Project kick-off: mobile filing cabinet

People who work at home or in a small office keep their papers beside a desk and want to roll them out of the way. We will sell them a cabinet on casters with two drawers for hanging folders and one shallow drawer for pens and supplies. Plan for 60,000 a year. The works cost should stay under 45 euros, packed.

What it must do:

- Take letter-size hanging folders. They are 298 mm wide, and their rods are 324 mm long. The rods rest on edges 305 to 312 mm apart, with at least 240 mm clear below.
- Carry 14 kg in each file drawer and 6 kg in the shallow one.
- Open each drawer by at least 275 mm, with a stop, and with no more than 40 N on a full drawer.
- Stay standing with one full file drawer fully out and the others empty, while a hand presses down on that drawer's front with 30 N.
- Keep its drawers shut while it is pushed about.
- Lock the shallow drawer and at least one file drawer with one key.
- Roll on hard floors when full.

Limits:

- No more than 400 mm wide and 850 mm high. No more than 550 mm deep, measured over handles and casters in any position, so that it fits between a desk and a wall.
- Empty mass of 14 kg, so that one person can carry it in from a car.

It lives indoors in dry rooms. It arrives assembled, with its keys. Layout, materials, processes and suppliers are open. If two of these targets fight each other, tell me which one you gave up and why. Standing upright comes first.

The designer's answer:

**Fitting a folder between two walls**

The folder fixes the width, so I start there. I design for 156 N of folders per file drawer and 76 N in the shallow drawer, a little over the 14 and 6 kg asked.

The folders could hang with their rods front to back. Even in a 400 mm case that leaves a pack under 370 mm long. With the rods across, the drawer sides themselves are the rails, 420 mm long, and need no extra parts. Two file drawers side by side would be far over 400 mm, so the drawers stack.

From the middle outwards, the drawer's inner face stands at 150.5 mm, which leaves a 298 mm folder 1.5 mm each side. Then come 0.5 of drawer sheet, 1.2 of runner, 0.8 of air, a 6.5 roller, 0.2 of float, a 10.3 track, a 10 upright, and 0.5 each of side panel and cap lip. That makes 181, so the case is 362 wide. Above the runner the side steps in to a hemmed edge, 306 mm apart inside and 310 outside.

In height I need 56 for casters, 26 for the kick face, two file fronts of 276, a pencil front of 89, four gaps of 2 and a cap lip of 19: 750 mm.

**Rolling out without falling over**

When a drawer is out, its folders' middle is 72 mm ahead of the case. The front roller sits 24 mm behind the face and the rear one 110 mm further back. The folders press the rear pair up with 156 × 96/110 = 136 N and the front pair down with 292 N. Plain plastic shoes at a friction of 0.2 would need 0.2 × 428 = 86 N to move, so I need rollers.

Bought telescopic ball slides would run well, but three pairs take too much of 45 euros. Full extension would also tip the cabinet, as the next sum shows. I make my own: two acetal rollers on each fixed track, running inside a C-shaped runner in the drawer side. Travel is 310 mm.

Now the balance about the front wheels, which touch the floor 36 mm behind the face when they trail rearward, the worst case. I estimate the empty cabinet at 19 kg, with its centre 213 mm behind that line: 187 N × 0.213 = 40 Nm. Sliding out a 3.2 kg drawer costs 31 N × 0.31 = 10 Nm, and its folders cost 156 N × 0.108 = 17 Nm. About 13 Nm remain. Another 110 mm of travel would take 21 Nm, so full extension is out.

The hand's 30 N on the front, 346 mm ahead of the wheels, takes 10.4 Nm. A steel bar in the rear base rail, 238 × 35 × 25 mm and 1.6 kg, supplies 16 N × 0.388 = 6.2 Nm of my 13. Without it the hand would win.

This is where the mass target goes. At 14 kg the cabinet has 137 N × 0.213 = 29 Nm, and a 14 kg drawer load leaves about 5 Nm. Standing comes first, so I give up the 14 kg.

With the drawer's own weight, a front roller carries about 180 N. I estimate 240 MPa in the runner's flange, too much for soft sheet, so the runners are 1.2 mm S355. The hand's 30 N makes that 240 N and, in proportion, 320 MPa. That is too near the 355 MPa yield for an estimate: the flange must be worked out in full, and thickened if need be, before release. Everything else in the frame is DC01.

**Stopping, staying shut, coming apart**

An acetal tab riveted inside each drawer wall pushes a wedge out through a window. At 310 mm it meets a rubber pad on the front upright, so no roller is struck. I estimate 400 N a side for a drawer flung open. The wedges click in by themselves when the drawer is fitted, and pulling both grips inward releases it. At the tail, a glide on each side drops a 1.5 mm nose behind the track's end and holds the drawer against its closing pads.

**One key, two drawers**

A bar locking all three drawers needs a long rod, guides and three catches. The brief asks for two drawers, so a bought 16 mm cam lock in the upper file front does it. A quarter turn swings a cranked cam up through a fixed strike and its own front's top flange. Its tip stands 5 mm above the pencil front's lower edge, through a slot in that front's bottom flange. The pencil drawer's floor is raised to clear the tip by 1.5 mm.

**Thin sheet that has to feel solid**

Case and drawers are 0.5 mm sheet, because steel is the largest cost. At 60,000 a year, blanking dies and folding pay for panels and fronts, roll forming for the long constant sections (uprights, ribs, drawer sides) and progressive dies for tracks and runners. Folding wants corner reliefs and inside radii of one thickness. Roll forming wants one section from end to end.

Flat fields this thin drum, so three hat ribs stand behind each side panel, two rails lie under the cap, and the floor and drawer bottoms have raised fields. Parts that take point loads are thicker: uprights 0.8, tracks and base rails 1.2. The base rail is kick face and caster channel in one, and the front posts stand on its bottom.

Rollers, glides and stop tabs are moulded. The handles are die-cast zinc, on screws 96 mm apart, with a folded stiffener behind each to take the pull out to the drawer sides or runners. The lock (but not its cam), keys, casters, rivets and all screws but the roller screws are bought.

**Order of assembly**

Tracks are welded to uprights, and ribs, then these ladders, to the open side panels. Base rails and floor are set up together, the finished sides go on from left and right, and front top rail, back and cap follow. The case is painted and baked before any plastic goes in. Rollers and opening pads enter through the front, casters from below, and the weight is bonded in. Each drawer is welded, painted and fitted with its glides, pads, tabs and handle. The upper one also gets the lock. The drawers then slide in until the tabs click.

**Check against the brief**

- Folders: met on nominal sizes. Edges 306 to 310 mm apart, within 305 to 312; 240.5 mm clear above the raised floor, against 240. That is only 0.5 mm to spare, so the welding jig must hold the floor's height.
- Drawer loads: designed for 156 and 76 N; to be tested.
- Opening: met, 310 mm to the stop against 275. Whether the tabs take 400 N a side is still to be worked out and tested.
- Pull: to be tested. I estimate 15 N greased and 23 N dry.
- Standing with 30 N on the front: to be tested. The sum leaves 13 Nm against 10.4.
- Staying shut: to be tested. I estimate that the detents let go at 6 N a pair. With up to 15 N of greased drag, a full 19 kg drawer stays shut to 21/19 = 1.1 m/s² at best, and a brisk push may give more. If it opens in the push test, the glides need stiffer fingers, within the 40 N allowed for opening.
- Lock: met for the upper file drawer and the pencil drawer. The bottom one stays free.
- Rolling when full: to be tested. With one full drawer out, the front casters carry about 22 kg each. If the full cabinet is about to tip, they share all 59 kg, 29 each, against a rating of 34.
- Size: met. 362 wide against 400, 750 high against 850; 499 deep at most against 550, with handles 25 proud and the rear casters reaching 17 behind the back as they swivel.
- Mass: missed, about 19 kg against 14. Can one person still carry that from a car? I need your answer.
- Cost: not costed. Thin sheet, my own rollers and one cam lock serve it; the interlock that I ask for below will add to it. It must all be priced, packing too, against 45 euros before release.
- Delivery: assembled, with two keys in the pencil drawer. Paint and zinc plating suit dry rooms.

Weak spots, all still open:

- Standing with two full drawers out is missed. With both file drawers full and out and the pencil drawer empty, the cabinet tips. It also tips with the upper file and pencil drawers full and out over an empty bottom drawer. The case needs an interlock that keeps the other two drawers shut while one is open, at the price of more parts. Still to be worked out are its way past the stop tabs' wedges, which sweep the room beside the drawers, the pull that it must hold, and what it takes of the 40 N allowed for opening. The model below still lacks it, and no cabinet may be released until it is in.
- A hard thumb can mark 0.5 mm sheet, ribs or not. Thicker panels would cure it; do you want them at their mass and cost?
- The rollers have 0.6 mm of play in the runner and 0.3 mm on their journals, which lets an open front drop 0.9 × 334/110 = 2.7 mm. A closer runner would cut that, if its die can hold it.
- The casters have no brakes, so a full drawer on dry tracks may draw the cabinet along a little. Braked front casters would stop that.

design.py (build123d, millimetres) builds the pieces and their assembly, and ends with product, the parts list, where each made piece names the folder of its shop programs. Its other words: bodies: what moves as one, the first standing still; joins: how the copies of a body hold; joints: a tree, each at 0 in the pose drawn; stops: copies that meet at the end of a range; followers: pushed along until they touch; rolls: how it runs on the floor; order: each copy with the way it comes from, and how far; show: about six seconds of the product at work; along: threaded on before the wire is fixed; limbs: a latch, tab or flap that bends as part of its piece; carries: the load of its use; yearly: how many are made in a year; spec: the ratings, loads, sizes and flows of such a product. Part 1 of 2:

FILE: design.py
"""Mobile filing cabinet: a pencil drawer and two letter-size file drawers on rollers, a cam lock and four casters."""
from math import radians, tan

from build123d import *


# Case: y = 0 is the face of the posts and drawer fronts
WIDTH, DEPTH, HEIGHT = 362, 457, 750
CASTER_H = 56
T = 0.5  # sheet of case and drawers
LIP, POST, KICK = 19, 13, 26
CASE_X = WIDTH / 2 - T
WALL_X, OPEN_X = CASE_X - T, CASE_X - POST
REAR_Y = DEPTH - 3 * T
PANEL_H, BACK_W = HEIGHT - CASTER_H - 2 * T, 2 * CASE_X - 4 * T
FOOT_L, RELIEF = 346, 1.5  # end flanges of the side panels, between the base rails
COLUMN_W, COLUMN_H = 100, 4  # reinforcement of the back
RIB_L, RIB_W, RIB_H, RIB_FOOT, RIB_PITCH = 352, 12, 8, 10, 180  # three ribs behind each side, between its uprights
CAP_RAIL_YS = (DEPTH / 3, 2 * DEPTH / 3)  # two more top rails lie under the cap, from side to side
BASE_T, BASE_W = 1.2, 52
FLOOR_W, FLOOR_L = 2 * WALL_X - 4, REAR_Y - 2 * BASE_W  # panel between the base rails
COLLAR_H = 1.5  # of the drawn holes for M4 in base rails and tracks
WEIGHT, WEIGHT_Y = (238, 35, 25), REAR_Y - 31.5  # counterweight in the rear base rail

# Drawer fronts
FRONT_W, FILE_H, GAP = 332, 276, 2
PENCIL_H = HEIGHT - LIP - CASTER_H - KICK - 2 * FILE_H - 4 * GAP
LOWER_Z, UPPER_Z, PENCIL_Z = (CASTER_H + KICK + GAP + i * (FILE_H + GAP) for i in range(3))
FLANGE, RETURN, FRONT_LAP, NARROW = 13, 6, 42, 5  # plain flange, its return, deep flanges, top of a side flange
FILE_HANDLE_Z = 85
NOTCH_Y, FRONT_NOTCH = 6, 22  # in a side flange, to pass the track
STIFFENER_T, STIFFENER_W, STIFFENER_H = 0.8, 24, 17  # behind each handle

# Drawer bodies: heights are above the front's lower edge
SIDE_X = FRONT_W / 2 - T
SIDE_Y, SIDE_L, LEDGE, HEM = 28, 420, 20, 6
FOLDER_X, FOLDER_Z = 155, 245  # edges for letter-size hanging folders, 306 to 310 apart
EAR_X, EAR_Y, EAR_ZS = 157.5, SIDE_Y - T, (FOLDER_Z - 9, FOLDER_Z + 8)  # stops the folders' 324 rods at the front of those edges
FILE_FLOOR, PENCIL_FLOOR = 2, 6
FILE_WALL, PENCIL_WALL = FOLDER_Z - 12, 82
FILE_RUN, PENCIL_RUN = 170, 35  # height of the rollers
WEB_X, NOTCH_H = 151, 33  # floor of a side's channel; notch in the back that passes it
TAIL_Y = SIDE_Y + SIDE_L
BOTTOM_W = 2 * SIDE_X - 4
RAISED, RAISED_H, RAISED_R, RAISED_PITCH = (190, 170), 1.5, 20, 205  # stiffening fields in bottoms and floor
HOOK_HOLE, HOOK_EDGE = 4, 12  # for the die's pilot and the paint line's hook
BACK_DROP = 8  # the back ends under the side's hem or shoulder

# Suspension
TRAVEL = 310  # three-quarter extension
ROLLER_D, ROLLER_W, ROLLER_PLAY, ROLLER_WALL, ROLLER_FLOAT = 25, 6.5, 0.6, 2, 0.2
RUNNER_T, RUNNER_R, RUNNER_GAP = 1.2, 1.8, 0.5  # sheet, inside radius, room under it in the side's channel
RUNNER_H = ROLLER_D + ROLLER_PLAY + 2 * RUNNER_T
RUNNER_END = 452
ROLLER_YS = (24, RUNNER_END - TRAVEL - 8)  # 8 of runner stay behind the rear roller at full travel
PAD_L, PAD_W, PAD_T, PAD_R = 20, 8, 8, 1  # rubber buffers at both ends of the travel
TRACK_T, TRACK_H, TRACK_FLANGE, TRACK_X = 1.2, 17, 12, 159.7
TRACK_Y, TRACK_END = T + RUNNER_T + PAD_T, 444
TRACK_TAB, TRACK_NECK = (TRACK_H - 0.4, 15), (3, 4.5)  # width and height of its front tab; where the relief behind it begins and ends
RUN_ZS = (LOWER_Z + FILE_RUN, UPPER_Z + FILE_RUN, PENCIL_Z + PENCIL_RUN)
TRACK_ZS = [z - 0.03 for z in RUN_ZS]  # room for the paint
UPRIGHT_T, UPRIGHT_H, UPRIGHT_FOOT, CROWN_X, CROWN_W = 0.8, 640, 10, 170, 20
CROWN_Y = TRACK_Y + TRACK_T  # the tracks' tabs hook before the front upright, whose foot butts in the post
UPRIGHT_YS, UPRIGHT_Z = (CROWN_Y + CROWN_W / 2, REAR_Y - 28), CASTER_H + KICK
AXLE_HEAD, JOURNAL, AXLE_THREAD, SOCKET = (10, 1.2), (7, 5.3), (4, 4.5), (3, 2.5)  # roller screw: across and along
AXLE_PITCH, AXLE_NECK = 0.5, 3.3  # M4 fine, for thin sheet; the neck is one pitch long
GLIDE_Y, GLIDE_L, GLIDE_IN, GLIDE_OUT = 406, 28, 160.6, 167
GLIDE_H = (ROLLER_D - TRACK_H) / 2
GLIDE_LEAD = (1.5, 2.5)  # across and along: leads the shoe past the rear roller
PEG_D, PEG_HOLE, PEG_CLEAR, PEG_H, PEG_X, PEG_PITCH = 2.2, 2.5, 3.4, 2.5, 161.7, 20  # the runner's holes locate, the side's are clear
ARM_W, ARM_H, BARB, BARB_H, BARB_PLAY = 8, 13, 0.8, 3, 0.4
FINGER_T, FINGER_LIFT, NOSE, NOSE_RAMP = 2.2, 0.1, 1.5, 25

# Stop tab: lengths are from its face, heights from the inside of the drawer's wall
STOP_Y, STOP_Z = CROWN_Y + CROWN_W + PAD_T + TRAVEL, 30  # its face; its middle above the rollers
STOP_T, STOP_WALL, STOP_W = 4, 3, 20  # plate, springy part and wedge's wall, width
WEDGE_L, WEDGE_W, WEDGE_H, WEDGE_TOP = 42, 16, 10.5, 6
STOP_LIP, STOP_GRIP, STOP_SPRING, STOP_ROOT, STOP_RIVET, STOP_L = 8, 7, 50, 64, 71, 84
STOP_WINDOW = (WEDGE_L + 2, WEDGE_W + 1.5)
RIVET_D, RIVET_HOLE, RIVET_HEAD, RIVET_SET = 4, 4.2, (8, 1), (6, 1)  # DIN 6791 semi-tubular rivet

# Handle
HANDLE_L, HANDLE_H, HANDLE_T, HANDLE_POST = 104, 10, 4.5, 8
HANDLE_END, HANDLE_SLOPE, HANDLE_R, HANDLE_EDGE = 11, 19, 70, 0.8
HANDLE_PITCH, HANDLE_THREAD, HANDLE_BORE = 96, (4, 8.6), (3.3, 9.7)  # M4 at the standard 96 centres: diameter and depth

# Lock
LOCK_X, LOCK_Z = FRONT_W / 2 - 13, FILE_H - 26
BEZEL_D, BEZEL_H, PLUG_D, DIMPLE_D, KEYWAY = 22, 3.5, 15, 7, (7.5, 2.2)
LOCK_D, LOCK_L, LOCK_BORE, CLIP_W, CLIP_X, SQUARE = 16, 13, 11, 4, 9, 6  # 16 mm snap-in cam lock
CAM_T, CAM_W, CAM_HUB, CAM_KNEE, CAM_CRANK, CAM_L = 2.5, 12, 7.5, 10.5, 7.5, 33
SLOT_X, SLOT_Y, SLOT, SLOT_R = LOCK_X - 10.5, LOCK_L + CAM_CRANK + CAM_T / 2, (37, CAM_T + 4), 1
OWN_SLOT = (SLOT[0], CAM_T + 3)  # in the lock front; under a hard pull it backs the cam and spares the lock
STRIKE_T, STRIKE_Z, STRIKE_X, STRIKE_Y, STRIKE_L, STRIKE_LEG = 1.5, FILE_H - 4, 120, NARROW + 4.5, 25, 30  # clears the front as the pads give

# Casters
CASTER_X, CASTER_Y, TRAIL = 137.5, 22, 14
PLATE, PLATE_T, PLATE_PITCH = 38, 1.5, 28
WHEEL_D, WHEEL_GAP, HOOD_R, HOOD_W, CASTER_W = 40, 15, 23, 32, 37
NECK_D, NECK_Z, COLLAR_D = 13, 47, 10
STEM_D, STEM_Z, AXLE_D = 7, 32, 5
SCREW_HOLE, PILOT_HOLE = 4.5, 3.6  # M4: clearance, and pilot for a thread-forming screw

ABOVE = (Align.CENTER, Align.CENTER, Align.MIN)
BELOW = (Align.CENTER, Align.CENTER, Align.MAX)
FROM_X = (Align.MIN, Align.CENTER)
FROM_Y = (Align.CENTER, Align.MIN)


def turns(line):
    """Degrees that a line turns to the left at each corner."""
    ways = [Vector(b) - Vector(a) for a, b in zip(line, line[1:])]
    return [a.get_signed_angle(b, Vector(0, 0, 1)) for a, b in zip(ways, ways[1:])]


def bent(line, t=T, radius=None):
    """Section of bent sheet that lies to the left of a line; the inside radius is one thickness unless given."""
    points, inside = [Vector(p) for p in line], radius or t
    ways = [(b - a).normalized() for a, b in zip(points, points[1:])]
    lefts = [way.rotate(Axis.Z, 90) for way in ways]
    with BuildLine() as outline:
        for depth in (0, t):
            here = points[0] + depth * lefts[0]
            for i, turn in enumerate(turns(line)):
                r = inside + t if turn > 0 else inside
                start = points[i + 1] - r * tan(radians(abs(turn) / 2)) * ways[i] + depth * lefts[i]
                if (start - here).length > 0.001:
                    Line(here, start)
                here = JernArc(start, ways[i], r - depth if turn > 0 else r + depth, turn) @ 1
            Line(here, points[-1] + depth * lefts[-1])
        for i in (0, -1):
            Line(points[i], points[i] + t * lefts[i])
    return Face(outline.wire())


def channel(a, b, leg):
    """Outside line of a U from a to b."""
    return [(a, leg), (a, 0), (b, 0), (b, leg)]


# ---- Case

SIDE_PANEL = [(OPEN_X, RETURN), (OPEN_X, 0), (CASE_X, 0), (CASE_X, REAR_Y), (OPEN_X, REAR_Y)]
SIDE_ENDS = [(OPEN_X, -PANEL_H / 2), (CASE_X, -PANEL_H / 2), (CASE_X, PANEL_H / 2), (OPEN_X, PANEL_H / 2)]


def make_side_panel():
    """Serves either side; the end flange turns the lower edge away from hands."""
    with BuildPart() as panel:
        with BuildSketch():
            add(bent(SIDE_PANEL))
        extrude(amount=PANEL_H / 2, both=True)
        with BuildSketch(Plane.YZ), Locations((REAR_Y / 2, -PANEL_H / 2), (REAR_Y / 2, PANEL_H / 2)):
            Rectangle(FOOT_L + 2 * RELIEF, 2 * RELIEF)
        extrude(amount=CASE_X, mode=Mode.SUBTRACT)
        with BuildSketch(Plane.XZ.offset(-REAR_Y / 2)):
            add(bent(SIDE_ENDS))
        extrude(amount=FOOT_L / 2, both=True)
        with BuildSketch(Plane.YZ.offset(OPEN_X)), Locations((RETURN, -PANEL_H / 2), (RETURN, PANEL_H / 2)):
            Rectangle(2 * (RETURN - RELIEF), 2 * BASE_T)  # the post's return is notched to stand on the base rail
        extrude(amount=T, mode=Mode.SUBTRACT)
    return panel.part


def make_back_panel():
    with BuildPart() as panel:
        Box(BACK_W, PANEL_H, T, align=ABOVE)
    return panel.part


def pan(length, width, leg, t=T):
    """A tray with four flanges and notched corners."""
    with BuildPart() as tray:
        for plane, span, run in ((Plane.XZ, length, width), (Plane.YZ, width, length)):
            with BuildSketch(plane):
                add(bent(channel(-span / 2, span / 2, leg), t))
            extrude(amount=run / 2 - 2 * t, both=True)
    return tray.part


TOP_CAP, TOP_RAIL = (WIDTH, DEPTH, LIP), (2 * OPEN_X, LIP - T, POST)


def make_top_cap():
    return pan(*TOP_CAP)


def make_top_rail():
    return pan(*TOP_RAIL)


BASE_RAIL = [(POST, KICK), (0, KICK), (0, 0), (BASE_W, 0), (BASE_W, KICK)]
BASE_ENDS = channel(-WALL_X, WALL_X, KICK)
BASE_NOTCH = POST + 2
CASTER_SCREWS = [(x + i * PLATE_PITCH / 2, j * PLATE_PITCH / 2) for x in (-CASTER_X, CASTER_X) for i in (-1, 1) for j in (-1, 1)]


def make_base_rail():
    """Kick face and caster channel in one."""
    with BuildPart() as rail:
        with BuildSketch(Plane.YZ):
            add(bent(BASE_RAIL, BASE_T))
        extrude(amount=WALL_X - 2 * BASE_T, both=True)
        with BuildSketch(), Locations((-OPEN_X - POST / 2, 0), (OPEN_X + POST / 2, 0)):  # a seam at each post
            Rectangle(POST, BASE_NOTCH, align=FROM_Y)
        extrude(amount=KICK, mode=Mode.SUBTRACT)
        with BuildSketch(), Locations((0, 2 * BASE_T)):  # the bottom runs on under the posts and carries them
            Rectangle(2 * (WALL_X - 2 * BASE_T), BASE_NOTCH, align=FROM_Y)
        extrude(amount=BASE_T)
        with Locations([(x, CASTER_Y + y) for x, y in CASTER_SCREWS]):
            Cylinder((PILOT_HOLE + BASE_T) / 2, BASE_T + COLLAR_H, align=ABOVE)
            Hole(PILOT_HOLE / 2, BASE_T + COLLAR_H)
        with BuildSketch(Plane.XZ.offset(-BASE_NOTCH)):
            add(bent(BASE_ENDS, BASE_T))
            Rectangle(2 * OPEN_X, KICK, align=FROM_Y, mode=Mode.SUBTRACT)
        extrude(amount=BASE_NOTCH + 2 * BASE_T - BASE_W)
    return rail.part


def raised_sheet(width, length, fields):
    """A sheet with both ends folded up and raised fields between them."""
    with BuildPart() as sheet:
        with BuildSketch(Plane.YZ):
            add(bent(channel(-length / 2, length / 2, FLANGE)))
        extrude(amount=width / 2, both=True)
        for z, mode in ((T, Mode.ADD), (0, Mode.SUBTRACT)):
            with BuildSketch(Plane.XY.offset(z)), Locations([(0, y) for y in fields]):
                RectangleRounded(RAISED[0] + 2 * RAISED_H, RAISED[1] + 2 * RAISED_H, RAISED_R + RAISED_H)
            extrude(amount=RAISED_H, taper=45, mode=mode)
        with Locations((0, length / 2 - HOOK_EDGE)):
            Hole(HOOK_HOLE / 2)
    return sheet.part


FLOOR = (FLOOR_W, FLOOR_L, [0])


def make_floor_panel():
    """Keeps the base square, and with it the open front."""
    return raised_sheet(*FLOOR)


def make_counterweight():
    with BuildPart() as weight:
        Box(*WEIGHT, align=ABOVE)
    return weight.part


# ---- Rear column and ladder frames

def hat(width, height, flange, t):
    """Outside line of a hat section whose crown lies on 0 and whose flanges bear on a face at its height."""
    w, h = width / 2, height - t
    return [(-w - flange, h), (-w, h), (-w, 0), (w, 0), (w, h), (w + flange, h)]


COLUMN = hat(COLUMN_W, COLUMN_H, FLANGE, T)
UPRIGHT = hat(CROWN_W, WALL_X - CROWN_X, UPRIGHT_FOOT, UPRIGHT_T)
RIB = hat(RIB_W, RIB_H, RIB_FOOT, T)
TRACK = hat(TRACK_H, CROWN_X - TRACK_X, TRACK_FLANGE, TRACK_T)
TRACK_L, AXLE_HOLES = TRACK_END - TRACK_Y, [y - TRACK_Y for y in ROLLER_YS]
TRACK_PLAN = [(0, TRACK_TAB[1]), (0, 0), (TRACK_NECK[0], 0)]


def rolled_hat(line, t, length):
    with BuildPart() as rail:
        with BuildSketch(Plane.YZ):
            add(bent(line, t))
        extrude(amount=length)
    return rail.part


def make_rear_column():
    return rolled_hat(COLUMN, T, UPRIGHT_H)


def make_upright():
    return rolled_hat(UPRIGHT, UPRIGHT_T, UPRIGHT_H)


def make_side_rib():
    """Keeps a side panel from drumming; the stop tabs' wedges pass between the ribs."""
    return rolled_hat(RIB, T, RIB_L)


def make_track():
    """The tab at its front is the flat face that the closing pad meets."""
    with BuildPart() as track:
        with BuildSketch(Plane.YZ.offset(TRACK_NECK[1])):
            add(bent(TRACK, TRACK_T))
        extrude(amount=TRACK_L - TRACK_NECK[1])
        with Locations((sum(TRACK_NECK) / 2, 0)):
            Box(TRACK_NECK[1] - TRACK_NECK[0], TRACK_H - 4 * TRACK_T, TRACK_T, align=ABOVE)
        with BuildSketch(Plane.XZ):
            add(bent(TRACK_PLAN, TRACK_T))
        extrude(amount=TRACK_TAB[0] / 2, both=True)
        with Locations([(x, 0) for x in AXLE_HOLES]):
            Cylinder((AXLE_THREAD[0] + TRACK_T) / 2, TRACK_T + COLLAR_H, align=ABOVE)
            Hole(AXLE_THREAD[0] / 2)
    return track.part


def make_roller_screw():
    """The shoulder at z = 0 bears on the track."""
    with BuildPart() as screw:
        Cylinder(JOURNAL[0] / 2, JOURNAL[1], align=ABOVE)
        with Locations((0, 0, JOURNAL[1])):
            Cylinder(AXLE_HEAD[0] / 2, AXLE_HEAD[1], align=ABOVE)
        chamfer(screw.edges().sort_by(Axis.Z)[-1], 0.3)
        with BuildSketch(Plane.XY.offset(JOURNAL[1] + AXLE_HEAD[1])):
            RegularPolygon(SOCKET[0] / 2, 6, major_radius=False)
        extrude(amount=-SOCKET[1], mode=Mode.SUBTRACT)
        Cylinder(AXLE_NECK / 2, AXLE_PITCH, align=BELOW)
        with Locations((0, 0, -AXLE_PITCH)):
            Cylinder(AXLE_THREAD[0] / 2, AXLE_THREAD[1] - AXLE_PITCH, align=BELOW)
    return screw.part


ROLLER_BORE = JOURNAL[0] + 0.3
ROLLER_WEB = (ROLLER_BORE / 2 + ROLLER_WALL, ROLLER_D / 2 - ROLLER_WALL)  # its inner and outer radius


def make_roller():
    """Rim, web and hub of one wall; the screw's head lies sunk in the upper face."""
    hub, rim = ROLLER_WEB
    with BuildPart() as roller:
        Cylinder(ROLLER_D / 2, ROLLER_W)
        chamfer(roller.edges().sort_by(Axis.Z)[0], 0.5)
        chamfer(roller.edges().sort_by(Axis.Z)[-1], 1.1)  # clears the runner's inside radius
        with BuildSketch(Plane.XZ) as pockets:
            with Locations(((rim + hub) / 2, ROLLER_WALL / 2)):
                Rectangle(rim - hub, ROLLER_W, align=FROM_Y)
            chamfer(pockets.vertices(), 0.6)
            mirror(about=Plane.XZ)
        revolve(axis=Axis.Z, mode=Mode.SUBTRACT)
        with Locations((0, 0, JOURNAL[1] - ROLLER_W / 2 - 2 * ROLLER_FLOAT)):
            Cylinder(hub + 1, ROLLER_W, align=ABOVE, mode=Mode.SUBTRACT)
        Hole(ROLLER_BORE / 2)
    return roller.part


STRIKE = [(CROWN_X, -STRIKE_LEG), (CROWN_X, 0), (STRIKE_X, 0)]


def make_strike():
    with BuildPart() as strike:
        with BuildSketch(Plane.XZ.offset(-STRIKE_Y)):
            add(bent(STRIKE, STRIKE_T))
        extrude(amount=-STRIKE_L)
        with BuildSketch(), Locations((SLOT_X, SLOT_Y)):
            RectangleRounded(*SLOT, SLOT_R)
        extrude(amount=-STRIKE_T, mode=Mode.SUBTRACT)
    return strike.part


# ---- Drawers

def front_section(height, lock=False):
    """The lock front's top flange is deep and hemmed: it passes over the strike and takes the cam."""
    plain = [(FLANGE, height - RETURN), (FLANGE, height)]
    deep = [(FRONT_LAP - HEM, height - 4 * T), (FRONT_LAP, height - 4 * T), (FRONT_LAP, height)]
    return [*(deep if lock else plain), (0, height), (0, 0), (FRONT_LAP, 0)]


FRONT_PLAN = channel(-FRONT_W / 2, FRONT_W / 2, FRONT_LAP)
EAR = [(FRONT_W / 2, EAR_Y - 3 * T), (FRONT_W / 2, EAR_Y), (EAR_X, EAR_Y)]


def flange_outline(height, wall, run, ears):
    """Free edge of a front's side flange (y, z): notched for the track, narrow at the top to pass the strike."""
    low, high, root = run - FRONT_NOTCH / 2, run + FRONT_NOTCH / 2, EAR[0][1]
    top = [*[(root, z) for z in (EAR_ZS[0] - 2 * T, EAR_ZS[1] + 2 * T)], (NARROW, EAR_ZS[1] + BACK_DROP)] if ears else []
    return [(FRONT_LAP, 2 * T), (FRONT_LAP, low), (NOTCH_Y, low), (NOTCH_Y, high), (FRONT_LAP, high),
            (FRONT_LAP, wall - BACK_DROP), *top, (NARROW, height - 2 * T)]


def handle_holes(z):
    return [(-HANDLE_PITCH / 2, z), (HANDLE_PITCH / 2, z)]


FILE_FRONT = (FILE_H, FILE_WALL, FILE_RUN, FILE_HANDLE_Z, True)
PENCIL_FRONT = (PENCIL_H, PENCIL_WALL, PENCIL_RUN, PENCIL_H / 2, False)


def drawer_front(height, wall, run, handle_z, ears, lock=False):
    """A file front's ears close the folder edges, and leave a driver's way to the cam screw."""
    with BuildPart() as front:
        with BuildSketch(Plane.XY.offset(2 * T)):
            add(bent(FRONT_PLAN))
        extrude(amount=height - 4 * T)
        with BuildSketch(Plane.YZ):
            Polygon((0, 2 * T), *flange_outline(height, wall, run, ears), (0, height - 2 * T), align=None)
        extrude(amount=FRONT_W, both=True, mode=Mode.INTERSECT)
        if ears:
            with BuildSketch(Plane.XY.offset(EAR_ZS[0])):
                add(bent(EAR))
                mirror(about=Plane.YZ)
            extrude(amount=EAR_ZS[1] - EAR_ZS[0])
        with BuildSketch(Plane.YZ):
            add(bent(front_section(height, lock)))
        extrude(amount=FRONT_W / 2 - 2 * T, both=True)
        with Locations(Plane.XZ), Locations(handle_holes(handle_z)):
            Hole(SCREW_HOLE / 2, T)
    return front.part


def make_file_front():
    return drawer_front(*FILE_FRONT)


def lock_hole():
    """For a 16 mm snap-in lock, with a notch for each wing clip."""
    with BuildSketch() as hole:
        Circle(LOCK_D / 2 + 0.1)
        Rectangle(2 * CLIP_X + 0.2, CLIP_W + 0.2)
    return hole.face()


def make_lock_front():
    with BuildPart() as front:
        add(drawer_front(*FILE_FRONT, lock=True))
        with BuildSketch(Plane.XZ), Locations((LOCK_X, LOCK_Z)):
            add(lock_hole())
        extrude(amount=-T, mode=Mode.SUBTRACT)
        with BuildSketch(Plane.XY.offset(FILE_H)), Locations((SLOT_X, SLOT_Y)):
            RectangleRounded(*OWN_SLOT, SLOT_R)
        extrude(amount=-T, mode=Mode.SUBTRACT)
    return front.part


def make_pencil_front():
    with BuildPart() as front:
        add(drawer_front(*PENCIL_FRONT))
        with BuildSketch(), Locations((SLOT_X, SLOT_Y)):
            RectangleRounded(*SLOT, SLOT_R)
        extrude(amount=T, mode=Mode.SUBTRACT)
    return front.part


FILE_STIFFENER, PENCIL_STIFFENER = ((2 * x, STIFFENER_W, STIFFENER_H, STIFFENER_T) for x in (SIDE_X, WEB_X))


def stiffener_pan(sizes):
    """Carries the pull on the handle across the front: to a file front's side flanges, or to the pencil drawer's runners."""
    with BuildPart() as stiffener:
        add(pan(*sizes))
        with Locations(handle_holes(0)):
            Hole(SCREW_HOLE / 2)
    return stiffener.part


def make_handle_stiffener():
    return stiffener_pan(FILE_STIFFENER)


def make_pencil_stiffener():
    return stiffener_pan(PENCIL_STIFFENER)


ROOF = ROLLER_D / 2 + RUNNER_T  # of a side's channel, above the rollers' axes

def side_section(floor, run, *top):
    low, high = run + ROOF - RUNNER_H - RUNNER_GAP, run + ROOF
    x, z = top[-1]
    return [(SIDE_X - LEDGE, floor), (SIDE_X, floor), (SIDE_X, low), (WEB_X, low), (WEB_X, high), (SIDE_X, high),
            *top, (x - 4 * T, z), (x - 4 * T, z - HEM)]

FILE_SIDE = side_section(FILE_FLOOR, FILE_RUN, (SIDE_X, FILE_WALL), (FOLDER_X, FILE_WALL), (FOLDER_X, FOLDER_Z))
PENCIL_SIDE = side_section(PENCIL_FLOOR, PENCIL_RUN, (SIDE_X, PENCIL_WALL))
PEG_YS = (GLIDE_Y - PEG_PITCH / 2, GLIDE_Y + PEG_PITCH / 2)
BARB_Z, BARB_HOLE = ROLLER_D / 2 + ARM_H + BARB_H / 2, (ARM_W + 2 * BARB_PLAY, BARB_H + 2 * BARB_PLAY)


def drawer_side(line, run, left):
    """With windows for the stop tab's wedge and the glide's barb."""
    with BuildPart() as side:
        with BuildSketch(Plane.XZ.offset(-SIDE_Y)):
            add(bent(line))
        extrude(amount=-SIDE_L)
        with BuildSketch(Plane.YZ.offset(SIDE_X)):
            with Locations((GLIDE_Y, run + BARB_Z)):
                Rectangle(*BARB_HOLE)
            with Locations((STOP_Y + WEDGE_L / 2, run + STOP_Z)):
                RectangleRounded(*STOP_WINDOW, T)
            with Locations((STOP_Y + STOP_RIVET, run + STOP_Z)):
                Circle(RIVET_HOLE / 2)
        extrude(amount=-T, mode=Mode.SUBTRACT)
        with Locations([(PEG_X, y, run + ROOF) for y in PEG_YS]):
            Hole(PEG_CLEAR / 2, T)
    return mirror(side.part, Plane.YZ) if left else side.part


def make_file_side(left=False):
    return drawer_side(FILE_SIDE, FILE_RUN, left)


def make_pencil_side(left=False):
    return drawer_side(PENCIL_SIDE, PENCIL_RUN, left)


RUNNER = [(SIDE_X, RUNNER_H / 2), (WEB_X, RUNNER_H / 2), (WEB_X, -RUNNER_H / 2), (SIDE_X, -RUNNER_H / 2)]
RUNNER_PLAN = [(WEB_X, RUNNER_END), (WEB_X, T), (SIDE_X - T, T)]
RUNNER_BEND = RUNNER_R + RUNNER_T


def make_runner():
    """Lines a side's channel, either way up; its front tab lies on the drawer front and backs the closing pad."""
    with BuildPart() as runner:
        with BuildSketch(Plane.XZ.offset(-RUNNER_END)):
            add(bent(RUNNER, RUNNER_T, RUNNER_R))
        extrude(amount=RUNNER_END - T - RUNNER_BEND)
        with BuildSketch():
            add(bent(RUNNER_PLAN, RUNNER_T, RUNNER_R))
        extrude(amount=RUNNER_H / 2 - RUNNER_BEND, both=True)
        with Locations([(PEG_X, y) for y in PEG_YS]):
            Hole(PEG_HOLE / 2)
    return runner.part


STOP_BACK = [(-STOP_LIP - STOP_GRIP, -STOP_T - STOP_GRIP), (-STOP_LIP, -STOP_T), (STOP_L, -STOP_T)]


def wedge(wall=0):
    """The stop tab's wedge, or the room that cores it out."""
    with BuildPart() as block:
        with BuildSketch(Plane.XY.offset(-STOP_T)), Locations((wall, 0)):
            Rectangle(WEDGE_L - wall, WEDGE_W - 2 * wall, align=FROM_X)
        extrude(amount=STOP_T + WEDGE_H - wall, taper=1)
        with BuildSketch(Plane.XZ), Locations((0, -wall)):
            Polygon((0, -STOP_T), (WEDGE_L - 1, -STOP_T), (WEDGE_L - 1, 0), (WEDGE_TOP, WEDGE_H), (0, WEDGE_H), align=None)
        extrude(amount=WEDGE_W, both=True, mode=Mode.INTERSECT)
    return block.part


def make_stop_tab():
    """Riveted inside the drawer. Its wedge stands out through the wall, clicks in past post and upright, and meets the opening pad;
    pulled in by its grip, it frees the drawer."""
    (x, z), relief = STOP_BACK[0], STOP_WALL - STOP_T
    with BuildPart() as tab:
        with BuildSketch(Plane.XZ):
            Polygon(*STOP_BACK, (STOP_L, 0), (STOP_ROOT, 0), (STOP_ROOT - 1, relief), (STOP_SPRING + 2, relief), (STOP_SPRING, 0),
                    (-STOP_LIP, 0), (x, z + STOP_T), align=None)
        extrude(amount=STOP_W / 2, both=True)
        add(wedge())
        add(wedge(STOP_WALL), mode=Mode.SUBTRACT)
        with Locations((STOP_RIVET, 0)):
            Hole(RIVET_HOLE / 2)
    return tab.part


BOTTOM = (BOTTOM_W, TAIL_Y - 2 * T, [-RAISED_PITCH / 2, RAISED_PITCH / 2])


def make_drawer_bottom():
    return raised_sheet(*BOTTOM)


BACK_X, BACK_NOTCH_X = SIDE_X - T, WEB_X - 2 * T
BACK_PLAN = channel(-BACK_X, BACK_X, FLANGE)


def back_section(floor, wall):
    return [(FLANGE, wall - BACK_DROP), (0, wall - BACK_DROP), (0, floor + 2 * T)]


def drawer_back(floor, wall, run):
    """Notched on both sides to pass channel and track."""
    with BuildPart() as back:
        with BuildSketch(Plane.XY.offset(floor + 2 * T)):
            add(bent(BACK_PLAN))
        extrude(amount=wall - BACK_DROP - floor - 4 * T)
        with BuildSketch(Plane.YZ):
            add(bent(back_section(floor, wall)))
        extrude(amount=BACK_X - 2 * T, both=True)
        with BuildSketch(Plane.XZ):
            with Locations((BACK_NOTCH_X, run)):
                Rectangle(BACK_X - BACK_NOTCH_X, NOTCH_H, align=FROM_X)
            mirror(about=Plane.YZ)
        extrude(amount=-FLANGE, mode=Mode.SUBTRACT)
    return back.part


def make_file_back():
    return drawer_back(FILE_FLOOR, FILE_WALL, FILE_RUN)


def make_pencil_back():
    return drawer_back(PENCIL_FLOOR, PENCIL_WALL, PENCIL_RUN)


RAMP_L = (NOSE + FINGER_LIFT) / tan(radians(NOSE_RAMP))
RAMP_Y = TRACK_END - GLIDE_Y - FINGER_LIFT / tan(radians(NOSE_RAMP))  # shut, the finger is relaxed and doesn't creep
NOSE_Y, FINGER_END = RAMP_Y + RAMP_L, RAMP_Y + RAMP_L + 2.5 * NOSE
ARM_X, ARM_Z = SIDE_X + 0.2, GLIDE_H + ARM_H  # the arm's root and the barb's underside
WINDOW = (3, ARM_W + 1)  # under the barb, for the mould's steel


def make_glide(left=False):
    """A shoe between track and channel, held by two pegs and a barbed arm; its finger drops behind the track's end."""
    with BuildPart() as glide:
        with BuildSketch(Plane.XZ):  # arm and barb
            Polygon((ARM_X, GLIDE_H), (GLIDE_OUT, GLIDE_H), (GLIDE_OUT - 0.3, ARM_Z + BARB_H), (SIDE_X, ARM_Z + BARB_H),
                    (SIDE_X - BARB, ARM_Z + 0.6), (SIDE_X - BARB, ARM_Z), (SIDE_X, ARM_Z), align=None)
        extrude(amount=ARM_W / 2, both=True)
        with BuildSketch(Plane.YZ.offset(SIDE_X)), Locations((0, GLIDE_H)):
            Trapezoid(ARM_W, ARM_H + BARB_H, 88, align=FROM_Y)
        extrude(amount=ARM_W, both=True, mode=Mode.INTERSECT)
        with BuildSketch(Plane.YZ.offset(GLIDE_IN)) as shoe:  # shoe, finger and nose
            Rectangle(GLIDE_L, GLIDE_H, align=FROM_Y)
            chamfer(shoe.vertices().group_by(Axis.Y)[0].sort_by(Axis.X)[0], 1)
            with Locations((0, FINGER_LIFT)):
                Polygon((0, 0), (RAMP_Y, 0), (NOSE_Y, -NOSE - FINGER_LIFT), (NOSE_Y + NOSE / 2, -NOSE - FINGER_LIFT),
                        (FINGER_END, 0), (FINGER_END, FINGER_T - NOSE / 2), (RAMP_Y, FINGER_T), (0, FINGER_T), align=None)
        extrude(amount=GLIDE_OUT - GLIDE_IN)
        with BuildSketch(), Locations((GLIDE_IN, -GLIDE_L / 2)):
            Polygon((0, 0), (GLIDE_LEAD[0], 0), (0, GLIDE_LEAD[1]), align=None)
        extrude(amount=GLIDE_H, mode=Mode.SUBTRACT)
        with Locations((ARM_X - WINDOW[0] / 2, 0)):
            Box(*WINDOW, GLIDE_H, align=ABOVE, mode=Mode.SUBTRACT)
        with Locations([(PEG_X, y - GLIDE_Y, GLIDE_H) for y in PEG_YS]):
            Cylinder(PEG_D / 2, PEG_H, align=ABOVE)
    return mirror(glide.part, Plane.YZ) if left else glide.part


def make_pad():
    """Its back is self-adhesive; it is only ever squeezed between flat faces."""
    with BuildPart() as pad:
        with BuildSketch():
            RectangleRounded(PAD_W, PAD_L, PAD_R)
        extrude(amount=PAD_T)
    return pad.part


def bow(drop, half):
    """Outline of the handle in plan, or of the room under it: two flanks and a crown."""
    peak = HANDLE_END + HANDLE_L / 2 * tan(radians(HANDLE_SLOPE)) - drop
    end = peak - half * tan(radians(HANDLE_SLOPE))
    with BuildSketch() as outline:
        Polygon((-half, 0), (half, 0), (half, end), (0, peak), (-half, end), align=None)
        fillet(outline.vertices().sort_by(Axis.Y)[-1], HANDLE_R - drop)
    return outline.sketch


def make_handle(tapped=True):
    """Stands on z = 0 and is drawn from the die along z."""
    with BuildPart() as handle:
        with BuildSketch():
            Rectangle(HANDLE_L, HANDLE_H)
        extrude(amount=3 * HANDLE_END, taper=1)
        with BuildSketch(Plane.XZ):
            add(bow(0, HANDLE_L / 2))
        extrude(amount=HANDLE_H, both=True, mode=Mode.INTERSECT)
        off_base = handle.edges().filter_by(lambda e: e.center().Z > 1)
        fillet(off_base.filter_by(lambda e: abs(e.center().Y) > 1 or abs(e.center().X) > HANDLE_PITCH / 2), HANDLE_EDGE)
        add(handle_room(), mode=Mode.SUBTRACT)
        if tapped:
            with Locations(handle_holes(0)):
                for d, depth in (HANDLE_THREAD, HANDLE_BORE):
                    Cylinder(d / 2, depth, align=ABOVE, mode=Mode.SUBTRACT)
    return handle.part


def handle_room():
    """The room for the fingers, between the posts."""
    half = HANDLE_L / 2 - HANDLE_POST
    with BuildPart() as room:
        with BuildSketch(Plane.XZ) as arch:
            add(bow(HANDLE_T, half))
            Trapezoid(2 * half, 3 * HANDLE_END, 87, align=FROM_Y, mode=Mode.INTERSECT)
            fillet(arch.vertices().group_by(Axis.Y)[1], 1.5)
        extrude(amount=HANDLE_H, both=True)
    return room.part


# ---- Lock: the axis is z, into the drawer; the cam points along -x when unlocked

def make_lock_body():
    with BuildPart() as body:
        with BuildSketch(Plane.XZ):
            Polygon((PLUG_D / 2, -BEZEL_H), (PLUG_D / 2 + 1, -BEZEL_H), (BEZEL_D / 2, -1), (BEZEL_D / 2, 0), (LOCK_D / 2, 0),
                    (LOCK_D / 2, LOCK_L - 1), (LOCK_BORE / 2, LOCK_L - 1), (LOCK_BORE / 2, -1), (PLUG_D / 2, -1), align=None)
        revolve(axis=Axis.Z)
        with BuildSketch(Plane.XZ):  # wing clips
            Polygon((7, 0), (CLIP_X, 0), (CLIP_X, T), (CLIP_X + 0.7, T), (LOCK_D / 2, 10), (7, 10), align=None)
            mirror(about=Plane.YZ)
        extrude(amount=CLIP_W / 2, both=True)
        with BuildSketch(Plane.XZ), Locations((7.2, T)):
            Rectangle(0.8, 8, align=FROM_Y)
            mirror(about=Plane.YZ)
        extrude(amount=CLIP_W, both=True, mode=Mode.SUBTRACT)
        with Locations((0, 0, LOCK_L - 3)):  # the quarter turn of the plug's lug
            Cylinder(7, 2, 120, align=(None, None, Align.MIN), mode=Mode.SUBTRACT)
    return body.part


def make_lock_plug():
    face, shank, dimple = PLUG_D / 2 - 0.2, LOCK_BORE / 2 - 0.1, DIMPLE_D / 2
    with BuildPart() as plug:
        with BuildSketch(Plane.XZ):
            Polygon((0, 1 - BEZEL_H), (dimple - 1, 1 - BEZEL_H), (dimple, -BEZEL_H), (face, -BEZEL_H), (face, -1.1), (shank, -1.1),
                    (shank, LOCK_L - 0.9), (7, LOCK_L - 0.9), (7, LOCK_L), (0, LOCK_L), align=None)
        revolve(axis=Axis.Z)
        with Locations((0, 0, LOCK_L - 2.8)):  # stop lug
            Cylinder(6.8, 2, 30, align=(None, None, Align.MIN))
        with BuildSketch(Plane.XY.offset(LOCK_L)):
            RectangleRounded(SQUARE, SQUARE, 1)
        extrude(amount=CAM_T - 0.2)
        with Locations((0, 0, LOCK_L + CAM_T)):
            Cylinder(2, 7, align=BELOW, mode=Mode.SUBTRACT)
        with BuildSketch(Plane.XY.offset(-BEZEL_H)), Locations((-1, 0)):  # keyway
            SlotOverall(*KEYWAY)
        extrude(amount=10, mode=Mode.SUBTRACT)
    return plug.part


CAM = [(-CAM_L, CAM_CRANK), (-CAM_KNEE - CAM_CRANK, CAM_CRANK), (-CAM_KNEE, 0), (CAM_HUB, 0)]
CAM_EDGE = [(CAM_HUB, CAM_HUB), (-4, CAM_HUB), (-7, CAM_W / 2), (-CAM_L, CAM_W / 2)]
CAM_R, CAM_HOLE = 3, SQUARE + 0.2


def make_cam():
    with BuildPart() as cam:
        with BuildSketch(Plane.XZ):
            add(bent(CAM, CAM_T))
        extrude(amount=CAM_HUB, both=True)
        with BuildSketch() as plan:
            Polygon(*CAM_EDGE, *[(x, -y) for x, y in CAM_EDGE[::-1]], align=None)
            fillet(plan.vertices(), CAM_R)
            RectangleRounded(CAM_HOLE, CAM_HOLE, 1, mode=Mode.SUBTRACT)
        extrude(amount=CAM_CRANK + CAM_T, mode=Mode.INTERSECT)
    return cam.part


def make_key():
    with BuildPart() as key:
        with BuildSketch():
            RectangleRounded(20, 20, 4)
            Polygon((10, -3), (19, -3), (20, 0), (18, 3), (16, 1), (14, 2.5), (12, 1.5), (10, 3), align=None)
            with Locations((-5, 0)):
                Circle(2, mode=Mode.SUBTRACT)
        extrude(amount=2)
    return key.part


# ---- Caster: the stem's axis is z, the floor is z = 0

def make_caster_plate():
    with BuildPart() as plate:
        with BuildSketch(Plane.XY.offset(CASTER_H)):
            RectangleRounded(PLATE, PLATE, 4)
            with GridLocations(PLATE_PITCH, PLATE_PITCH, 2, 2):
                Circle(SCREW_HOLE / 2, mode=Mode.SUBTRACT)
        extrude(amount=-PLATE_T)
        with Locations((0, 0, NECK_Z)):
            Cylinder(COLLAR_D / 2, CASTER_H - NECK_Z, align=ABOVE)
        with Locations((0, 0, STEM_Z)):
            Cylinder(STEM_D / 2, NECK_Z - STEM_Z, align=ABOVE)
            Cylinder(STEM_D / 2 + 0.7, 2, align=ABOVE)
    return plate.part


AXLE = Plane.YZ.shift_origin((0, TRAIL, WHEEL_D / 2))


def make_caster_hood():
    with BuildPart() as hood:
        with BuildSketch(AXLE):
            Circle(HOOD_R)
        extrude(amount=HOOD_W / 2, both=True)
        with Locations((0, 0, WHEEL_D / 2)):
            Cylinder(NECK_D / 2, NECK_Z - WHEEL_D / 2, align=ABOVE)
        with Locations((0, TRAIL, WHEEL_D / 2 - 7)):
            Box(HOOD_W, 2 * HOOD_R, HOOD_R, align=BELOW, mode=Mode.SUBTRACT)
        with BuildSketch(AXLE.offset(WHEEL_GAP / 2 - 0.2)):
            Circle(WHEEL_D / 2 + 1)
        well = extrude(amount=HOOD_W, mode=Mode.SUBTRACT)
        mirror(well, Plane.YZ, mode=Mode.SUBTRACT)
        with Locations(AXLE):
            Hole(AXLE_D / 2 + 0.1)
        with Locations((0, 0, STEM_Z - 0.1)):
            Cylinder(STEM_D / 2 + 0.1, NECK_Z, align=ABOVE, mode=Mode.SUBTRACT)
            Cylinder(STEM_D / 2 + 0.8, 2.2, align=ABOVE, mode=Mode.SUBTRACT)
    return hood.part


def make_caster_wheels():
    r, tread = WHEEL_D / 2, HOOD_W / 2 + 0.5
    with BuildPart() as wheels:
        with BuildSketch() as half:
            with BuildLine():
                Polyline((CASTER_W / 2, 0), (0, 0), (0, AXLE_D / 2), (WHEEL_GAP / 2, AXLE_D / 2), (WHEEL_GAP / 2, r), (tread, r))
                TangentArc((CASTER_W / 2, 0), (tread, r), tangent=(0, 1))
            make_face()
            fillet(half.vertices().group_by(Axis.Y)[-1], 1.2)
            mirror(about=Plane.YZ)
        revolve(axis=Axis.X)
    return wheels.part


# ---- Standard parts

def pan_screw(length):
    with BuildPart() as screw:
        Cylinder(4, 3.1, align=ABOVE)
        fillet(screw.edges().sort_by(Axis.Z)[-1], 1.5)
        with BuildSketch(Plane.XY.offset(3.1)):
            Rectangle(4, 1)
            Rectangle(1, 4)
        extrude(amount=-2, mode=Mode.SUBTRACT)
        Cylinder(2, length, align=BELOW)
    return screw.part


def make_rivet():
    """As set: the head bears on the plastic at z = 0, the tail is rolled over on the steel."""
    with BuildPart() as rivet:
        Cylinder(RIVET_HEAD[0] / 2, RIVET_HEAD[1], align=ABOVE)
        Cylinder(RIVET_D / 2, STOP_T + T, align=BELOW)
        with Locations((0, 0, -STOP_T - T)):
            Cylinder(RIVET_SET[0] / 2, RIVET_SET[1], align=BELOW)
            Hole(RIVET_D / 3, RIVET_SET[1])
    return rivet.part


def make_washer():
    with BuildPart() as washer:
        Cylinder(4.5, 0.8, align=ABOVE)
        Hole(2.15)
    return washer.part


def at(origin, x, z):
    return Plane(origin, x_dir=x, z_dir=z).location


X, Y, Z = Vector(1, 0, 0), Vector(0, 1, 0), Vector(0, 0, 1)
HANDS = (1, -1)  # right, left
LEVELS = (LOWER_Z, UPPER_Z, PENCIL_Z)
FLOOR_ZS = (LOWER_Z + FILE_FLOOR, UPPER_Z + FILE_FLOOR, PENCIL_Z + PENCIL_FLOOR)
HANDLE_ZS = (LOWER_Z + FILE_HANDLE_Z, UPPER_Z + FILE_HANDLE_Z, PENCIL_Z + PENCIL_H / 2)
TOP_RAILS = [at((0, 0, HEIGHT - (LIP + T) / 2), X, Y), *[at((0, y, HEIGHT - T), X, -Z) for y in CAP_RAIL_YS]]
ROLLERS = [(s, y, z) for s in HANDS for z in TRACK_ZS for y in ROLLER_YS]
RUNNERS = [at((0, 0, z - ROLLER_PLAY / 2), s * X, s * Z) for s in HANDS for z in RUN_ZS]
STOPS = [at((s * (SIDE_X - T), STOP_Y, z + STOP_Z), Y, s * X) for s in HANDS for z in RUN_ZS]
PAD_XS = (SIDE_X - T - PAD_W / 2, WALL_X - 2 * UPRIGHT_T - PAD_W / 2)  # on a runner's tab, on an upright's web
CASTERS = [(x, y) for y in (CASTER_Y, REAR_Y - CASTER_Y) for x in (-CASTER_X, CASTER_X)]
CASTER_BOLTS = [(x, row + y) for _, row in CASTERS[::2] for x, y in CASTER_SCREWS]
LOCK_AT = (LOCK_X, 0, UPPER_Z + LOCK_Z)

if __name__ == "__main__":
    side_panel, base_rail, upright, track = make_side_panel(), make_base_rail(), make_upright(), make_track()
    roller, roller_screw, pad, handle = make_roller(), make_roller_screw(), make_pad(), make_handle()
    bottom, file_back, key = make_drawer_bottom(), make_file_back(), make_key()
    runner, stop_tab, rivet, stiffener = make_runner(), make_stop_tab(), make_rivet(), make_handle_stiffener()
    right_side, left_side, right_glide, left_glide = make_file_side(), make_file_side(True), make_glide(), make_glide(True)
    plate, hood, wheels = make_caster_plate(), make_caster_hood(), make_caster_wheels()
    top_rail, rib, screw = make_top_rail(), make_side_rib(), pan_screw(8)
    middle, lock = CASTER_H + PANEL_H / 2, at(LOCK_AT, X, Y)
    assembly = Compound(children=[
        *[at((0, 0, middle), s * X, s * Z) * side_panel for s in HANDS],  # Side panel
        at((0, REAR_Y + T, middle), X, -Y) * make_back_panel(),  # Back panel-1
        at((0, DEPTH / 2 - T, HEIGHT), X, -Z) * make_top_cap(),  # Top cap-1
        *[place * top_rail for place in TOP_RAILS],  # Top rail
        *[at((0, y, CASTER_H), s * X, Z) * base_rail for s, y in zip(HANDS, (0, REAR_Y))],  # Base rail
        Pos(0, REAR_Y / 2, CASTER_H + T) * make_floor_panel(),  # Floor panel-1
        Pos(0, WEIGHT_Y, CASTER_H + BASE_T) * make_counterweight(),  # Counterweight-1
        at((0, REAR_Y - COLUMN_H, UPRIGHT_Z), Z, Y) * make_rear_column(),  # Rear column-1
        *[at((s * CROWN_X, y, UPRIGHT_Z), Z, s * X) * upright for s in HANDS for y in UPRIGHT_YS],  # Upright
        *[at((s * (WALL_X - RIB_H), (sum(UPRIGHT_YS) - RIB_L) / 2, middle + i * RIB_PITCH), Y, s * X) * rib for s in HANDS for i in (-1, 0, 1)],  # Side rib
        *[at((s * TRACK_X, TRACK_Y, z), Y, s * X) * track for s in HANDS for z in TRACK_ZS],  # Track
        *[at((s * (TRACK_X - ROLLER_FLOAT - ROLLER_W / 2), y, z), Y, -s * X) * roller for s, y, z in ROLLERS],  # Roller

        *[at((s * TRACK_X, y, z), Y, -s * X) * roller_screw for s, y, z in ROLLERS],  # Roller screw

        Pos(Z=UPPER_Z + STRIKE_Z) * make_strike(),  # Lock strike-1
        Pos(Z=LOWER_Z) * make_file_front(),  # File front-1
        Pos(Z=UPPER_Z) * make_lock_front(),  # Lock front-1
        Pos(Z=PENCIL_Z) * make_pencil_front(),  # Pencil front-1
        *[at((0, T, z), X, Y) * stiffener for z in HANDLE_ZS[:2]],  # Handle stiffener
        at((0, T, HANDLE_ZS[2]), X, Y) * make_pencil_stiffener(),  # Pencil stiffener-1
        *[Pos(Z=z) * right_side for z in LEVELS[:2]],  # File side right
        *[Pos(Z=z) * left_side for z in LEVELS[:2]],  # File side left
        Pos(Z=PENCIL_Z) * make_pencil_side(),  # Pencil side right-1
        Pos(Z=PENCIL_Z) * make_pencil_side(True),  # Pencil side left-1
        *[place * runner for place in RUNNERS],  # Runner
        *[place * stop_tab for place in STOPS],  # Stop tab
        *[place * at((STOP_RIVET, 0, -STOP_T), X, -Z) * rivet for place in STOPS],  # Tab rivet
        *[Pos(0, TAIL_Y / 2, z + T) * bottom for z in FLOOR_ZS],  # Drawer bottom
        *[at((0, TAIL_Y, z), -X, Z) * file_back for z in LEVELS[:2]],  # File back
        at((0, TAIL_Y, PENCIL_Z), -X, Z) * make_pencil_back(),  # Pencil back-1
        *[Pos(0, GLIDE_Y, z + TRACK_H / 2) * right_glide for z in RUN_ZS],  # Glide right
        *[Pos(0, GLIDE_Y, z + TRACK_H / 2) * left_glide for z in RUN_ZS],  # Glide left
        *[at((s * PAD_XS[0], T + RUNNER_T, z), X, Y) * pad for s in HANDS for z in RUN_ZS],  # Closing pad
        *[at((s * PAD_XS[1], CROWN_Y + CROWN_W, z + STOP_Z), X, Y) * pad for s in HANDS for z in RUN_ZS],  # Opening pad
        *[at((0, 0, z), X, -Y) * handle for z in HANDLE_ZS],  # Handle
        *[at((x, T + STIFFENER_T, z), X, Y) * screw for level in HANDLE_ZS for x, z in handle_holes(level)],  # Handle screw
        lock * make_lock_body(),  # Lock body-1
        lock * make_lock_plug(),  # Lock plug-1
        lock * Pos(Z=LOCK_L) * make_cam(),  # Lock cam-1
        lock * Pos(Z=LOCK_L + CAM_T) * make_washer(),  # Cam washer-1
        lock * Pos(Z=LOCK_L + CAM_T + 0.8) * pan_screw(6),  # Cam screw-1
        *[Pos(70, y, FLOOR_ZS[2] + 2 * T + RAISED_H) * key for y in (110, 140)],  # Key
        *[Pos(x, y) * plate for x, y in CASTERS],  # Caster plate
        *[Pos(x, y) * hood for x, y in CASTERS],  # Caster hood
        *[Pos(x, y + TRAIL, WHEEL_D / 2) * wheels for x, y in CASTERS],  # Caster wheels
        *[at((x, y, CASTER_H - PLATE_T), X, -Z) * screw for x, y in CASTER_BOLTS],  # Caster screw
    ])


def copies(piece, *numbers):
    return [f"{piece}-{n}" for n in numbers]


def put(names, way, travel):
    return {"put": names, "from": way, "travel": travel}


RED, STEEL = "#98151a paint", "steel DC01"
STRONG = "structural steel S355"
LOCK, CASTER = "snap-in wafer cam lock 16 mm, quarter turn", "hooded twin-wheel plate caster 40 mm, 34 kg"
SIDES = ["File side right", "File side left", "Pencil side right", "Pencil side left"]
MADE = [(STEEL, RED, ["Side panel", "Back panel", "Floor panel", "Rear column", "Top cap", "Top rail", "Base rail"]),
        (STEEL, RED, ["Upright", "Side rib", "Track", "Lock strike"]),
        (STEEL, RED, ["File front", "Lock front", "Pencil front", "Handle stiffener", "Pencil stiffener"]),
        (STEEL, RED, [*SIDES, "Drawer bottom", "File back", "Pencil back"]),
        (STRONG, RED, ["Runner"]),
        ("mild steel S235", "blackened steel", ["Counterweight"]),
        (STEEL, "zinc steel", ["Lock cam"]),
        ("cold-heading steel C10C", "zinc steel", ["Roller screw"]),
        ("acetal (POM)", "white plastic", ["Roller", "Glide right", "Glide left", "Stop tab"]),
        ("rubber CR", "black rubber", ["Closing pad"]),
        ("zinc", "chrome", ["Handle"])]
pieces = {name: {"folder": name.lower().replace(" ", "_"), "material": material, "finish": finish}
          for material, finish, names in MADE for name in names}
pieces["Opening pad"] = pieces["Closing pad"]
pieces["Roller screw"]["threads"] = [{"male": True, "d": AXLE_THREAD[0], "pitch": AXLE_PITCH, "from": [0, 0, -AXLE_PITCH], "to": [0, 0, -AXLE_THREAD[1]]}]
pieces["Track"]["threads"] = [{"male": False, "d": AXLE_THREAD[0], "pitch": AXLE_PITCH, "from": [x, 0, 0], "to": [x, 0, TRACK_T + COLLAR_H]} for x in AXLE_HOLES]
pieces["Handle"]["threads"] = [{"male": False, "d": HANDLE_THREAD[0], "pitch": 0.7, "from": [x, y, 0], "to": [x, y, HANDLE_THREAD[1]]}
                               for x, y in handle_holes(0)]
pieces |= {
    "Handle screw": {"bought": "ISO7045 M4x8"}, "Cam screw": {"bought": "ISO7045 M4x6"},  # these and the roller screws with a locking patch
    "Cam washer": {"bought": "ISO7089 M4"},
    "Caster screw": {"bought": "thread-forming pan head screw DIN 7500 C M4x8", "material": "bolt steel 23MnB4", "finish": "zinc steel", "grams": 1.6,
                     "threads": [{"male": True, "d": 4, "pitch": -0.7, "from": [0, 0, 0], "to": [0, 0, -8]}]},
    "Tab rivet": {"bought": "semi-tubular rivet DIN 6791 4x8", "material": "cold-heading steel C10C", "finish": "zinc steel", "grams": 1, "set": True},
    "Lock body": {"bought": LOCK, "material": "zinc", "finish": "chrome", "grams": 12},
    "Lock plug": {"bought": LOCK, "material": "zinc", "finish": "blackened steel", "inside": "chrome", "grams": 10,
                  "threads": [{"male": False, "d": 4, "pitch": 0.7, "from": [0, 0, LOCK_L + CAM_T - 0.2], "to": [0, 0, LOCK_L + CAM_T - 7]}]},
    "Key": {"bought": "key of the wafer cam lock", "material": "brass C260", "finish": "nickel", "grams": 7},
    "Caster plate": {"bought": CASTER, "material": "mild steel S235", "finish": "zinc steel", "grams": 25},
    "Caster hood": {"bought": CASTER, "material": "PA6", "finish": "black plastic", "grams": 14},
    "Caster wheels": {"bought": CASTER, "material": "PA6", "finish": "black plastic", "grams": 22},
}

# Case and drawers are welded, then painted; plastics, rubber and the counterweight go in afterwards.
# The welds are spot welds in laps, but for a TIG tack at each end of the front top rail
bodies, joints, stops, limbs, followers, order = {"case": []}, [], [], [], [], []
joins = [[side, other, "weld"] for side in copies("Side panel", 1, 2)
         for other in ("Base rail-1", "Base rail-2", "Floor panel-1", "Top rail-1", "Back panel-1", "Top cap-1")]
joins += [["Floor panel-1", rail, "weld"] for rail in copies("Base rail", 1, 2)]
joins += [[rail, "Top cap-1", "weld"] for rail in copies("Top rail", 1, 2, 3)]
joins += [["Back panel-1", "Base rail-2", "weld"], ["Back panel-1", "Top cap-1", "weld"],
          ["Rear column-1", "Back panel-1", "weld"], ["Lock strike-1", "Upright-1", "weld"], ["Counterweight-1", "Base rail-2", "glue"]]
order += [put(["Base rail-1", "Base rail-2"], Z, 50), put(["Floor panel-1"], Z, 50)]

# Three ribs, then a ladder frame, are welded to each side panel while that lies open
for i, s in enumerate(HANDS):
    panel, uprights, tracks = f"Side panel-{i + 1}", copies("Upright", 2 * i + 1, 2 * i + 2), copies("Track", *range(3 * i + 1, 3 * i + 4))
    ribs = copies("Side rib", *range(3 * i + 1, 3 * i + 4))
    joins += [[upright, other, "weld"] for upright in uprights for other in (panel, *tracks)] + [[name, panel, "weld"] for name in ribs]
    joins += [[pad, uprights[0], "glue"] for pad in copies("Opening pad", *range(3 * i + 1, 3 * i + 4))]
    ladder = [put(names, -s * X, 30) for names in (uprights, tracks + ["Lock strike-1"] * (s > 0))]
    order += [{"group": f"ladder {i + 1}", "steps": ladder},
              {"group": f"side {i + 1}", "steps": [{"put": [panel]}, put(ribs, -s * X, 30), {"put": [f"@ladder {i + 1}"], "path": [RETURN * Y, -40 * s * X]}]},
              put([f"@side {i + 1}"], s * X, 50)]
order += [put(["Top rail-1"], Z, 50), {"group": "back", "steps": [{"put": ["Back panel-1"]}, put(["Rear column-1"], -Y, 30)]},
          put(["@back"], Y, 50), {"group": "top", "steps": [{"put": ["Top cap-1"]}, put(copies("Top rail", 2, 3), -Z, 30)]}, put(["@top"], Z, 50)]

# Journals and tracks are greased
for i, s in enumerate(HANDS):
    way_in = [-40 * s * X, -160 * Y]  # through the open front, after the paint oven
    order += [{"put": copies(piece, *range(6 * i + 1, 6 * i + 7)), "path": way_in} for piece in ("Roller", "Roller screw")]
    order += [{"put": copies("Opening pad", *range(3 * i + 1, 3 * i + 4)), "path": [PAD_T * Y, *way_in]}]

# Casters
for n, (x, y) in enumerate(CASTERS, 1):
    bodies |= {f"caster {n}": [f"Caster hood-{n}"], f"wheels {n}": [f"Caster wheels-{n}"]}
    joints += [{"name": f"swivel {n}", "type": "hinge", "on": "case", "moves": f"caster {n}", "at": [x, y, NECK_Z], "axis": Z},
               {"name": f"wheel {n}", "type": "hinge", "on": f"caster {n}", "moves": f"wheels {n}", "at": [x, y + TRAIL, WHEEL_D / 2], "axis": X}]
    order += [put([f"Caster {part}-{n}" for part in ("plate", "hood", "wheels")], -Z, 60)]
swung = {name: -2 * TRAIL * Y for part in ("hood", "wheels") for name in copies(f"Caster {part}", 1, 2, 3, 4)}  # swivelled half round
ahead, behind = range(1, 17, 2), range(2, 17, 2)
order += [put(copies("Caster screw", *ahead), -Z, 70), put(copies("Caster screw", *behind), -Z, 70) | {"aside": swung},
          {"put": ["Counterweight-1"], "path": [30 * Z, -460 * Y]}]

# Drawers: each rolls out until its stop tabs meet the opening pads; shut, its detents hold it on the closing pads.
# The counterweight balances one full drawer; no interlock keeps the others shut meanwhile yet
DRAWERS = {"lower drawer": ("File front-1", "Handle stiffener-1", "File side right-1", "File side left-1", "File back-1"),
           "upper drawer": ("Lock front-1", "Handle stiffener-2", "File side right-2", "File side left-2", "File back-2"),
           "pencil drawer": ("Pencil front-1", "Pencil stiffener-1", "Pencil side right-1", "Pencil side left-1", "Pencil back-1")}
